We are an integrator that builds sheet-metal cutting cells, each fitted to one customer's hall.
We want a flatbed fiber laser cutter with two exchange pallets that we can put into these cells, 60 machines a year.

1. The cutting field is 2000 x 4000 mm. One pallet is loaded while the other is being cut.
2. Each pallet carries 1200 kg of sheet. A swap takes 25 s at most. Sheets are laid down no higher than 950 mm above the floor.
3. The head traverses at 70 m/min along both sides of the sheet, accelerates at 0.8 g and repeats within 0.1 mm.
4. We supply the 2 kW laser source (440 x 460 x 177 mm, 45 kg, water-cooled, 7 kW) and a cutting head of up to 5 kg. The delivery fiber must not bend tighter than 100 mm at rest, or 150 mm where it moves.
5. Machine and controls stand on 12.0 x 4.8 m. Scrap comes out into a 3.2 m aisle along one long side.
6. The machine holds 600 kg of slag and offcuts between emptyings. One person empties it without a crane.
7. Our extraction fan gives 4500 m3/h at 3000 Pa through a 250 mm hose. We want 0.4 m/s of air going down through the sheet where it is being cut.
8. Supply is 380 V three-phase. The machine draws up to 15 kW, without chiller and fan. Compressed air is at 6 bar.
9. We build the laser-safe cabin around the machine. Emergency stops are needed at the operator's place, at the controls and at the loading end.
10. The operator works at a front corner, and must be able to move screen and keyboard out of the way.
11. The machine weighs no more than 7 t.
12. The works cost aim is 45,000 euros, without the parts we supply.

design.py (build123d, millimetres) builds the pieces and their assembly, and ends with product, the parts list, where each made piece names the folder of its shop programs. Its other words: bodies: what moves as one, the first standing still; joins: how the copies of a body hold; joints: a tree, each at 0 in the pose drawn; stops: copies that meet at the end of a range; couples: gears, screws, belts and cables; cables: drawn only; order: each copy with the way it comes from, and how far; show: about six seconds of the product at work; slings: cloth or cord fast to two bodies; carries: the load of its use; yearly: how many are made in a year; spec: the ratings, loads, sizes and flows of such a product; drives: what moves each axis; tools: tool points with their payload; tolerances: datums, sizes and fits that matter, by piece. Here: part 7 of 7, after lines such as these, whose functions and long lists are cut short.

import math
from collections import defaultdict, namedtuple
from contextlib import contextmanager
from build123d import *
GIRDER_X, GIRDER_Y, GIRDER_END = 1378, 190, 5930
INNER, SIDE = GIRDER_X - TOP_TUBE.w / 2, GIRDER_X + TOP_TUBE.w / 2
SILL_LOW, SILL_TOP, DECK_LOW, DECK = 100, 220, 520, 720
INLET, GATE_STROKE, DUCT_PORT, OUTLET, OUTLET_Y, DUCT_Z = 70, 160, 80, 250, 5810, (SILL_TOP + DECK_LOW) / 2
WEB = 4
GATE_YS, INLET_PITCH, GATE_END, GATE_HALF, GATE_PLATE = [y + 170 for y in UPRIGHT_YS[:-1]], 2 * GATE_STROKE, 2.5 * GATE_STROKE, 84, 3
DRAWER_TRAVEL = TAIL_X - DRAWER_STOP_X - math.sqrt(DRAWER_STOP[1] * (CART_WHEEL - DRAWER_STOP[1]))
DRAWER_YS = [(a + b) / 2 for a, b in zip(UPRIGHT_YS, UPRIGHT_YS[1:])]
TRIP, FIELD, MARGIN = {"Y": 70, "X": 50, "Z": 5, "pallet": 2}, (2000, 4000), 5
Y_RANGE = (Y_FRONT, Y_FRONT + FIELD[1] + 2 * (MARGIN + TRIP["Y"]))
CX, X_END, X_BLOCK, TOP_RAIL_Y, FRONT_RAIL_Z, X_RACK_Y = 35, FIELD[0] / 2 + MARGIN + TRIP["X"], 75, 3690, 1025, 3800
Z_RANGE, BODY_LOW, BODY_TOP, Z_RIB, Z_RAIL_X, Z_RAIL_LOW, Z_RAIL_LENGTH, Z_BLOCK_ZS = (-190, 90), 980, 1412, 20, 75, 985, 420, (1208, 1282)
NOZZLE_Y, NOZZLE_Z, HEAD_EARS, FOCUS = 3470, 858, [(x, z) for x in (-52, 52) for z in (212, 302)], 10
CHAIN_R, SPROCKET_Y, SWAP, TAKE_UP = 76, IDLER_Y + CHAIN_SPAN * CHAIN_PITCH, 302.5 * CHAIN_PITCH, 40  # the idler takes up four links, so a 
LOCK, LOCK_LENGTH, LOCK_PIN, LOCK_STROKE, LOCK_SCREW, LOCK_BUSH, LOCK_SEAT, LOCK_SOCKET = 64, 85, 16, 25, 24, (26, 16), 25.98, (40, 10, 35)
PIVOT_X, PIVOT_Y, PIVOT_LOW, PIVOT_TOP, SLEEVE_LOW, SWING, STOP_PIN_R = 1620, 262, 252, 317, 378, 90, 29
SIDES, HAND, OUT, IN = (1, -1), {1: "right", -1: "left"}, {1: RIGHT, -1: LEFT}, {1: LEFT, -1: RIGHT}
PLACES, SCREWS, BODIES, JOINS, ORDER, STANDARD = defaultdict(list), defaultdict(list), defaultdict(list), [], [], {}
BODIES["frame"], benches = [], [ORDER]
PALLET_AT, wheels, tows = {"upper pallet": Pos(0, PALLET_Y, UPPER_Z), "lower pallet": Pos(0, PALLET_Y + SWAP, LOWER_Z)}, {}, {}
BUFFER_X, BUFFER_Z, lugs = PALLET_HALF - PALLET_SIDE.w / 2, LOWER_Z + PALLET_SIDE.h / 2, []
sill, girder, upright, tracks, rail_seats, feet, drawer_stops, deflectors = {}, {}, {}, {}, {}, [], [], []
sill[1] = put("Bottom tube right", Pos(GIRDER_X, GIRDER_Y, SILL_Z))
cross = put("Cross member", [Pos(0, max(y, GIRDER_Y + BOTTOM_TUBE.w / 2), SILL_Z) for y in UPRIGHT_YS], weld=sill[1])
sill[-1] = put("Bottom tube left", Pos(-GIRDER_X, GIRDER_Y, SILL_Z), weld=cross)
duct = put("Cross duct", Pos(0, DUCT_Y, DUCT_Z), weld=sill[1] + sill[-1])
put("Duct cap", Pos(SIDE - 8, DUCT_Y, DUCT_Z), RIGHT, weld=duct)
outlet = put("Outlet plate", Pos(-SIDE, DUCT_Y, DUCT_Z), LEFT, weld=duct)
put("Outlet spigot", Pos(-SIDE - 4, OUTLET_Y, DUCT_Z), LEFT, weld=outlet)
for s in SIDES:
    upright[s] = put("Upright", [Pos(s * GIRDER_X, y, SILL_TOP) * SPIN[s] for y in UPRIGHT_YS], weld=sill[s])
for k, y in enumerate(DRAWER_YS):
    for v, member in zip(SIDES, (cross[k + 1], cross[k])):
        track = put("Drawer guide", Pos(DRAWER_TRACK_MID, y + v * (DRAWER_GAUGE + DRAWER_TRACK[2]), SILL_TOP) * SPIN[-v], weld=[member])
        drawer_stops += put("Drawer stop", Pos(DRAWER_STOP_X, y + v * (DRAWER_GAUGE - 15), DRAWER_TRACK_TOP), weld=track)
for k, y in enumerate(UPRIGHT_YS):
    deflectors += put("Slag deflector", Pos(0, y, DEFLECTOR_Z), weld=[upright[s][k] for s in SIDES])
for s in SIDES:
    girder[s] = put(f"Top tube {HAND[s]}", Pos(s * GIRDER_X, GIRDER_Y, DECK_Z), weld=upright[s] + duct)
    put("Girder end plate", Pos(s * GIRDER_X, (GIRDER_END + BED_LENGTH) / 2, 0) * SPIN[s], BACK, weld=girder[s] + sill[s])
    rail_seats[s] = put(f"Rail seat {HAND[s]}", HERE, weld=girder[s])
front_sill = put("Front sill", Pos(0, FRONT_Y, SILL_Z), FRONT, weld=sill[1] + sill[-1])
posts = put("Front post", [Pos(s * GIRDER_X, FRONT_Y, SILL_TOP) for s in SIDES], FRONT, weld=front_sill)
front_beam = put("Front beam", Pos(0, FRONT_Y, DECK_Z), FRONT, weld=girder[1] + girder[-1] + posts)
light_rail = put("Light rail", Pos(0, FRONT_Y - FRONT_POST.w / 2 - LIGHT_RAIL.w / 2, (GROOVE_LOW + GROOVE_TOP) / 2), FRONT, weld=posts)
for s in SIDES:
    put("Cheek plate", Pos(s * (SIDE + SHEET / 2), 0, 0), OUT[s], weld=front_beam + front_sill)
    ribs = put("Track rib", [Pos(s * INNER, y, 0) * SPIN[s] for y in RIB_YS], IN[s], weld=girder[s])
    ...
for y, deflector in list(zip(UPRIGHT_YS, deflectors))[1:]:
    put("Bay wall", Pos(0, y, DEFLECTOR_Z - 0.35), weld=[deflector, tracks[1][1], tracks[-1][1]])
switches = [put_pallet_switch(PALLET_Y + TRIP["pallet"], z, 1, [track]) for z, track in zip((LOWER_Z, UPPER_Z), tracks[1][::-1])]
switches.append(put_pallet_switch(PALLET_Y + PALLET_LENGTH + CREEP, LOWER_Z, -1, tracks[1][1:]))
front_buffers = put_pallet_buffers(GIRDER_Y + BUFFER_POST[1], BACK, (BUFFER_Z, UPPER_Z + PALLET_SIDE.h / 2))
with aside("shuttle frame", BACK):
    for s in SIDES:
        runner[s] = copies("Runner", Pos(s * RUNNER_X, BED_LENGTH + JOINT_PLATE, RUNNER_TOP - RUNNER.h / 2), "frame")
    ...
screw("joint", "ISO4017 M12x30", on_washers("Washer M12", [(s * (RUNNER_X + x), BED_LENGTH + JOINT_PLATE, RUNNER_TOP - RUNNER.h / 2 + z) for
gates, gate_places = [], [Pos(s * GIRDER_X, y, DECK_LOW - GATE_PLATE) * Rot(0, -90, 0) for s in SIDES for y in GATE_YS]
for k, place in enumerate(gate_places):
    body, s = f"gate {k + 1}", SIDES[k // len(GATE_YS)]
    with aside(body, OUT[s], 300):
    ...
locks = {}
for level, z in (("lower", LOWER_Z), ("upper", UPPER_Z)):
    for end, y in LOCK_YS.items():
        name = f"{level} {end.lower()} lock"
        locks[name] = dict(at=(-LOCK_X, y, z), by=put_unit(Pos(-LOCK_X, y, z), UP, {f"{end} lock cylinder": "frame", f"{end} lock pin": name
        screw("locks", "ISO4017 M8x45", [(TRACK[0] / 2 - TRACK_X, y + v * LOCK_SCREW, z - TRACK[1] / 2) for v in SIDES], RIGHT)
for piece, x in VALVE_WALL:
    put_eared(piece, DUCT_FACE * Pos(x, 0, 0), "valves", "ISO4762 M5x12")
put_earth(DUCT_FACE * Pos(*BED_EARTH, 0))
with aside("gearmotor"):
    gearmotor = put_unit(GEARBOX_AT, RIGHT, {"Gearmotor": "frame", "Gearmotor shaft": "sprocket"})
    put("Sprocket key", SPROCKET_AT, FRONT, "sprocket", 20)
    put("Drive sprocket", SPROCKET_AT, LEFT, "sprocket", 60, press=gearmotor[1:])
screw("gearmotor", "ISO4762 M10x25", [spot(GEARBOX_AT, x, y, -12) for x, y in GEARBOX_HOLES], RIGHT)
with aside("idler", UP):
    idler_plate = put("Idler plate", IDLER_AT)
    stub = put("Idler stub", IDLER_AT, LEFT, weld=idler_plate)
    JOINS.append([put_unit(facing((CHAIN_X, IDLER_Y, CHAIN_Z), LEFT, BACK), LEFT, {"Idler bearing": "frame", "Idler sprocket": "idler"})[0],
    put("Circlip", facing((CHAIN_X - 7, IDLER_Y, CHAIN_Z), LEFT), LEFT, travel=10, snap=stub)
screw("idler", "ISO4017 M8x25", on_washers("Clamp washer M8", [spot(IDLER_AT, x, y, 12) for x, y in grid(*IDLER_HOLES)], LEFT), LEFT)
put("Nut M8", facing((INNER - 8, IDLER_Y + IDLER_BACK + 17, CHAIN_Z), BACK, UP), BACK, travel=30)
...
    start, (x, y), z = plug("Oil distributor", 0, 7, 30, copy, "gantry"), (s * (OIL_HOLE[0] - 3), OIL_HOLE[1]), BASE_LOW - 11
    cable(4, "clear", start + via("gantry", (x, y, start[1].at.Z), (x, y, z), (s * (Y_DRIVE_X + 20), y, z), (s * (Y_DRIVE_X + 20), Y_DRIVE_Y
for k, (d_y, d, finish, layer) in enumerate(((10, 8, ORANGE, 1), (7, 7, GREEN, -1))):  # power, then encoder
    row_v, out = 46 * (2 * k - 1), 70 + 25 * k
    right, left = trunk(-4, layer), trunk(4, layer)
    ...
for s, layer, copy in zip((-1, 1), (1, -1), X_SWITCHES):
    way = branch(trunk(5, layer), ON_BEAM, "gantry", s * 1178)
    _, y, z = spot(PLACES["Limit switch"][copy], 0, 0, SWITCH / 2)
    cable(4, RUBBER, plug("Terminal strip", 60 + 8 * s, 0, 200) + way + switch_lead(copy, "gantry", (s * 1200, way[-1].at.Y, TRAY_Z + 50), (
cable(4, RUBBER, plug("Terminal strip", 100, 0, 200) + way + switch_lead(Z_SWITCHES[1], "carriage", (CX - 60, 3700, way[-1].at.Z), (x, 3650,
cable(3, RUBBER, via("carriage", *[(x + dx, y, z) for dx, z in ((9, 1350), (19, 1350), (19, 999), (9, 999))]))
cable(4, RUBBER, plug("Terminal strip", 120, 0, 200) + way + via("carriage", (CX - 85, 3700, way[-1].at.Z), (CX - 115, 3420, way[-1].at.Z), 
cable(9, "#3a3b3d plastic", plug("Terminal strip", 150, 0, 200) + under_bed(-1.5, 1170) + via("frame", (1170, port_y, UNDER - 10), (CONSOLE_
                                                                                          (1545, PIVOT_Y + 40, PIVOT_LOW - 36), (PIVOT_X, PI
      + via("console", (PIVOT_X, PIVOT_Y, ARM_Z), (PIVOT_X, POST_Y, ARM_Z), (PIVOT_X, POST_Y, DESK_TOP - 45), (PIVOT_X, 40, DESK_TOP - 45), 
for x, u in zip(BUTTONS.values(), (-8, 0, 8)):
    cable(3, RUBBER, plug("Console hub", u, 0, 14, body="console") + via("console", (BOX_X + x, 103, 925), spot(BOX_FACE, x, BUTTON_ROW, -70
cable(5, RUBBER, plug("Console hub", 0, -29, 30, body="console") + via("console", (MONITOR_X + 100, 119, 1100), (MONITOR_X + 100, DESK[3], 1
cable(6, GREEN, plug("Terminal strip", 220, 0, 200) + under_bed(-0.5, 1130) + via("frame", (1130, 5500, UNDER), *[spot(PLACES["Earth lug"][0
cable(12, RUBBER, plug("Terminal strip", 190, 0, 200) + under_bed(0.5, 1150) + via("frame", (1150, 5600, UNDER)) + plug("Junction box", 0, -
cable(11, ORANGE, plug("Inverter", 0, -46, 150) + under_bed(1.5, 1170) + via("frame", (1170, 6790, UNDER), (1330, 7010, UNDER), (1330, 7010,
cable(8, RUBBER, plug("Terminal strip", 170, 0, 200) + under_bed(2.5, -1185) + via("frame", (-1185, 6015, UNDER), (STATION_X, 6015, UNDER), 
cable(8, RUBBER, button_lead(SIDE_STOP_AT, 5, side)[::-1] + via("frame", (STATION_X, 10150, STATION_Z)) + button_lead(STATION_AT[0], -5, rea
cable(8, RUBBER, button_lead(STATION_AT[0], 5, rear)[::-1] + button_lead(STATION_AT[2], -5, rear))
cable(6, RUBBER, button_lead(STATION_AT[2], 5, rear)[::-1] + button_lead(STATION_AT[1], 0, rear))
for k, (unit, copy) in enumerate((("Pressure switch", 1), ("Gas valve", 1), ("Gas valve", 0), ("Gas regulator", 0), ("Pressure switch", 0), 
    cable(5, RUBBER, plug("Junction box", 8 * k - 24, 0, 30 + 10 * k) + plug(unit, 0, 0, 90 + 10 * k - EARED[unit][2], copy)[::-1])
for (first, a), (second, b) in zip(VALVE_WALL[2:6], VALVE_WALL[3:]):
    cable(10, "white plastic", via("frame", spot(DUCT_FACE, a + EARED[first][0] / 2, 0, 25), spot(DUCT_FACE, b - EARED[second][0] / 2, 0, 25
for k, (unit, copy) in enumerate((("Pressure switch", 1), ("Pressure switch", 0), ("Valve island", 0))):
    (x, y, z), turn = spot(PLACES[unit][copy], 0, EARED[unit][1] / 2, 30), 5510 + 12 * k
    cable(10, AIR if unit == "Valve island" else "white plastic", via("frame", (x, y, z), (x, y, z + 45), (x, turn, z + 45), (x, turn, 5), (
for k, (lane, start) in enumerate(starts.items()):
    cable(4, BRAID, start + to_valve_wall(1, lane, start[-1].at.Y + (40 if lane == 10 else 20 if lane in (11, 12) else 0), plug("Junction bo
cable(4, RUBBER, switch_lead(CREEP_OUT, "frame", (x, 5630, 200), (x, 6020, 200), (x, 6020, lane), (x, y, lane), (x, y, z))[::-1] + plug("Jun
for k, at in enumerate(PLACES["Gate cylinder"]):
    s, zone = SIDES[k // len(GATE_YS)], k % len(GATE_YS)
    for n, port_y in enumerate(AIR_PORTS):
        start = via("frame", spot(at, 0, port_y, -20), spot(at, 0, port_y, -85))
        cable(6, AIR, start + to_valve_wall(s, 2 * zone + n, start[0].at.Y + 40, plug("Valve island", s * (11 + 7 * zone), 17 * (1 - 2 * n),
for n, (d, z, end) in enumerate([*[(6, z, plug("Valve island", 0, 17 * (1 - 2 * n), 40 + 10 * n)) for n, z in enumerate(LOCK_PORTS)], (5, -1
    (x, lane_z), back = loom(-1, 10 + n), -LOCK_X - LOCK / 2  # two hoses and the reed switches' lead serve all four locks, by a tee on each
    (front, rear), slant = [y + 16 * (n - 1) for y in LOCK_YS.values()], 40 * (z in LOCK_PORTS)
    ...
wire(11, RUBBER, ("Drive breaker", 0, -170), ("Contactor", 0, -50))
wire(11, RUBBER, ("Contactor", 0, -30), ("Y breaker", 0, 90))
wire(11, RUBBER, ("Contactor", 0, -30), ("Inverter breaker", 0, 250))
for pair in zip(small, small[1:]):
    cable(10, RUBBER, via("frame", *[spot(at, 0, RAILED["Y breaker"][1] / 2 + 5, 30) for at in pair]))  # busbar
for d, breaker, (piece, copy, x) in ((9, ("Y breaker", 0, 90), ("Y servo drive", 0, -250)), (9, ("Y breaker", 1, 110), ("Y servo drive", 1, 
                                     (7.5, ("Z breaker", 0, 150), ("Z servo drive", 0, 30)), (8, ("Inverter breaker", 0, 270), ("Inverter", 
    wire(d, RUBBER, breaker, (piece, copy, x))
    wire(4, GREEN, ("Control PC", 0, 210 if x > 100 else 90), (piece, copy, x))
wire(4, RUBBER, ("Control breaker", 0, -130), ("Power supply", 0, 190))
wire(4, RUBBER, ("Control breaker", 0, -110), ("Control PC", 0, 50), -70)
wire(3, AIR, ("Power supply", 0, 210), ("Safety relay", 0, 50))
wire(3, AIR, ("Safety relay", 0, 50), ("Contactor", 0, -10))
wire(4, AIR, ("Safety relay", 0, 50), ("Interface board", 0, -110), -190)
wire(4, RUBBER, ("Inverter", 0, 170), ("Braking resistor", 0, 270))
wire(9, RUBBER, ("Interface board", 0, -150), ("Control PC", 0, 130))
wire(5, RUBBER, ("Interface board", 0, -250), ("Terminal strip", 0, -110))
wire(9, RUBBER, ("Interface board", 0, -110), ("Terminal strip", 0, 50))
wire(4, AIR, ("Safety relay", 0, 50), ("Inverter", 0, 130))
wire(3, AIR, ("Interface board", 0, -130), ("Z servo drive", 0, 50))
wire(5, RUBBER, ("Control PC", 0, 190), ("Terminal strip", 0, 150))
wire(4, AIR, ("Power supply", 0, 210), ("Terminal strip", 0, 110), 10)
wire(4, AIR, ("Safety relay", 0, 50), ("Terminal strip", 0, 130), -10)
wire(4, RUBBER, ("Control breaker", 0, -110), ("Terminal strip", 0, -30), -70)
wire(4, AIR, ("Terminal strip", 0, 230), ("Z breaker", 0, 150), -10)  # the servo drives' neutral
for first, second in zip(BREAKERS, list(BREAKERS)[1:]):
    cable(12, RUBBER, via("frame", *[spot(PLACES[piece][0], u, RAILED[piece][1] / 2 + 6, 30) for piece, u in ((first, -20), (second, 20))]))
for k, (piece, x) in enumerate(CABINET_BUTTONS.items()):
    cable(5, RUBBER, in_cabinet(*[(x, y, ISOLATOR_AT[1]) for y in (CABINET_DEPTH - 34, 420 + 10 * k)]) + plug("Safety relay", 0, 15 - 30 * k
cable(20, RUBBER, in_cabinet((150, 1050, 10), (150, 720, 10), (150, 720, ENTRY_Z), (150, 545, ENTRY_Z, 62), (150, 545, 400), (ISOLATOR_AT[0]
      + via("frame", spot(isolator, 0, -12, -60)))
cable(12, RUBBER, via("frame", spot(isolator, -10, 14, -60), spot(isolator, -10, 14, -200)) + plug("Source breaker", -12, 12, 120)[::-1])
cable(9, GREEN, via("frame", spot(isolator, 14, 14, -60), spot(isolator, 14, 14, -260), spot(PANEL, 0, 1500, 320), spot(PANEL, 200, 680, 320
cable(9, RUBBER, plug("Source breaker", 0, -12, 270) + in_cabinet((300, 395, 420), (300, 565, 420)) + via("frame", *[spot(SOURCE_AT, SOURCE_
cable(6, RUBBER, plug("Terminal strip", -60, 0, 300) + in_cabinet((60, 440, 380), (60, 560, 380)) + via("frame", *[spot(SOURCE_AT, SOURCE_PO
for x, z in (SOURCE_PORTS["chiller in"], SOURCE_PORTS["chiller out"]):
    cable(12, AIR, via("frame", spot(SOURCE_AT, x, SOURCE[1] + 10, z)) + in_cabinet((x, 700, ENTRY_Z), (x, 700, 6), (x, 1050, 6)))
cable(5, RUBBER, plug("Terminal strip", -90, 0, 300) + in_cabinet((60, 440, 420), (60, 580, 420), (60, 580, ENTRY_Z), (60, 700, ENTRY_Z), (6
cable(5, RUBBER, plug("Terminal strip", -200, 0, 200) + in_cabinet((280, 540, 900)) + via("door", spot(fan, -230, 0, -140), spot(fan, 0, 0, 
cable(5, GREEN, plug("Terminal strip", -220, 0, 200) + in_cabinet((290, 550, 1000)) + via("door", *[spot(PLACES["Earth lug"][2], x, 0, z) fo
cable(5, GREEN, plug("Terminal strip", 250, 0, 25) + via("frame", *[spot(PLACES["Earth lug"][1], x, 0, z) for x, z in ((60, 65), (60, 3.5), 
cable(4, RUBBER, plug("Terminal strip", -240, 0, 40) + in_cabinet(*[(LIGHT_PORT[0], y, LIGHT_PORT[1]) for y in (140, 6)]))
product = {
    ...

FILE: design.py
    "stops": [*stops("y", Y_RANGE, *zip(y_strikers[1], y_buffers[1])), *stops("x", X_RANGE, *zip(x_strikers, x_buffers)),
              *stops("z", Z_RANGE, (ball_nut, "Z buffer-1"), (ball_nut, "Z buffer-2")), *stops("focus", (-FOCUS, FOCUS), *[("Focus lens carrier-1", "Cutting head-1")] * 2),
              *stops("shuttle", (0, SWAP), ("Pallet end cap-2", rear_buffers[0]), ("Pallet end cap-1", front_buffers[0])),
              *stops("upper pallet", (0, SWAP), ("Pallet end cap-5", front_buffers[2]), (lugs[0], rear_buffers[2])),
              *[stop for name, lock in locks.items() for stop in stops(name, (0, LOCK_STROKE), lock["by"], lock["by"])],
              *stops("console", (0, SWING), *[("Swing stop pin-1", "Pivot bracket-1")] * 2), *stops("door", (0, 180), *[door + jambs[1]] * 2),
              *[stop for k, cylinder in enumerate(gates) for stop in stops(f"gate {k + 1}", (0, GATE_STROKE), cylinder, cylinder)],
              *[stop for k in range(len(DRAWER_YS))
                for stop in stops(f"drawer {k + 1}", (0, DRAWER_TRAVEL), (f"Drawer front-{k + 1}", f"{('Front', 'Middle')[k // 2]} panel left-1"), (f"Drawer wheel-{4 * k + 1}", drawer_stops[2 * k]))]],
    # Bellows fold up and carriers roll along; they never get taut, and stop nothing
    "slings": [*[[f"Pleated bellows Y {end}-{k}", "frame", "gantry"] for end in BELLOWS_Y for k in (1, 2)], *[[f"Pleated bellows X {hand}-1", "gantry", "carriage"] for hand in HAND.values()],
               ["Cable carrier chain Y-1", "frame", "gantry"], ["Cable carrier chain X-1", "gantry", "carriage"], ["Cable carrier chain Z-1", "carriage", "slide"]],
    "tools": [{"on": "Nozzle-1", "at": [CX, NOZZLE_Y, NOZZLE_Z], "payload_kg": 5}],
    "carries": [{"on": [name for name in BODIES[pallet] if name.startswith("Slat-")], "newtons": 12000} for pallet in PALLET_AT],
    # Each joining plate is bolted to the beam, and the dowel holes are reamed through both
    "tolerances": {"together": [["Beam", plate] for plate in both("Joining plate")]},
    "cables": CABLES,
    "order": ORDER,
    "show": [{"move": {"y": -2300, "x": -700, "gate 1": GATE_STROKE, "gate 5": GATE_STROKE, **dict.fromkeys(locks, LOCK_STROKE)}, "seconds": 1.3}, {"move": {"z": -24, "focus": -8}, "seconds": 0.4},
             {"move": {"y": -1300}, "seconds": 0.6}, {"move": {"x": 400}, "seconds": 0.6}, {"move": {"y": -2300}, "seconds": 0.6}, {"move": {"x": -700}, "seconds": 0.6},
             {"move": {"z": Z_RANGE[1] - TRIP["Z"], "focus": 0, "gate 1": 0, "gate 5": 0, **dict.fromkeys(locks, 0)}, "seconds": 0.4},
             {"move": {"y": 0, "x": 0, "shuttle": SWAP, **{name: WHEEL_TURNS[wheel["on"]] for name, wheel in wheels.items()}}, "seconds": 2.5}, {"move": dict.fromkeys(locks, LOCK_STROKE), "seconds": 0.3}],
    "spec": {"grams": 5_500_000, "volts": 380, "watts": 15000,
             "flows": [{"of": "air", "bar": 0.03, "in": [GIRDER_X + (INLET + WEB) / 2, GATE_YS[0] + (INLET + WEB) / 2, DECK_LOW + 4], "out": [-SIDE - 50, OUTLET_Y, DUCT_Z], "open": {"gate 1": GATE_STROKE}, "bore": INLET}]},
}
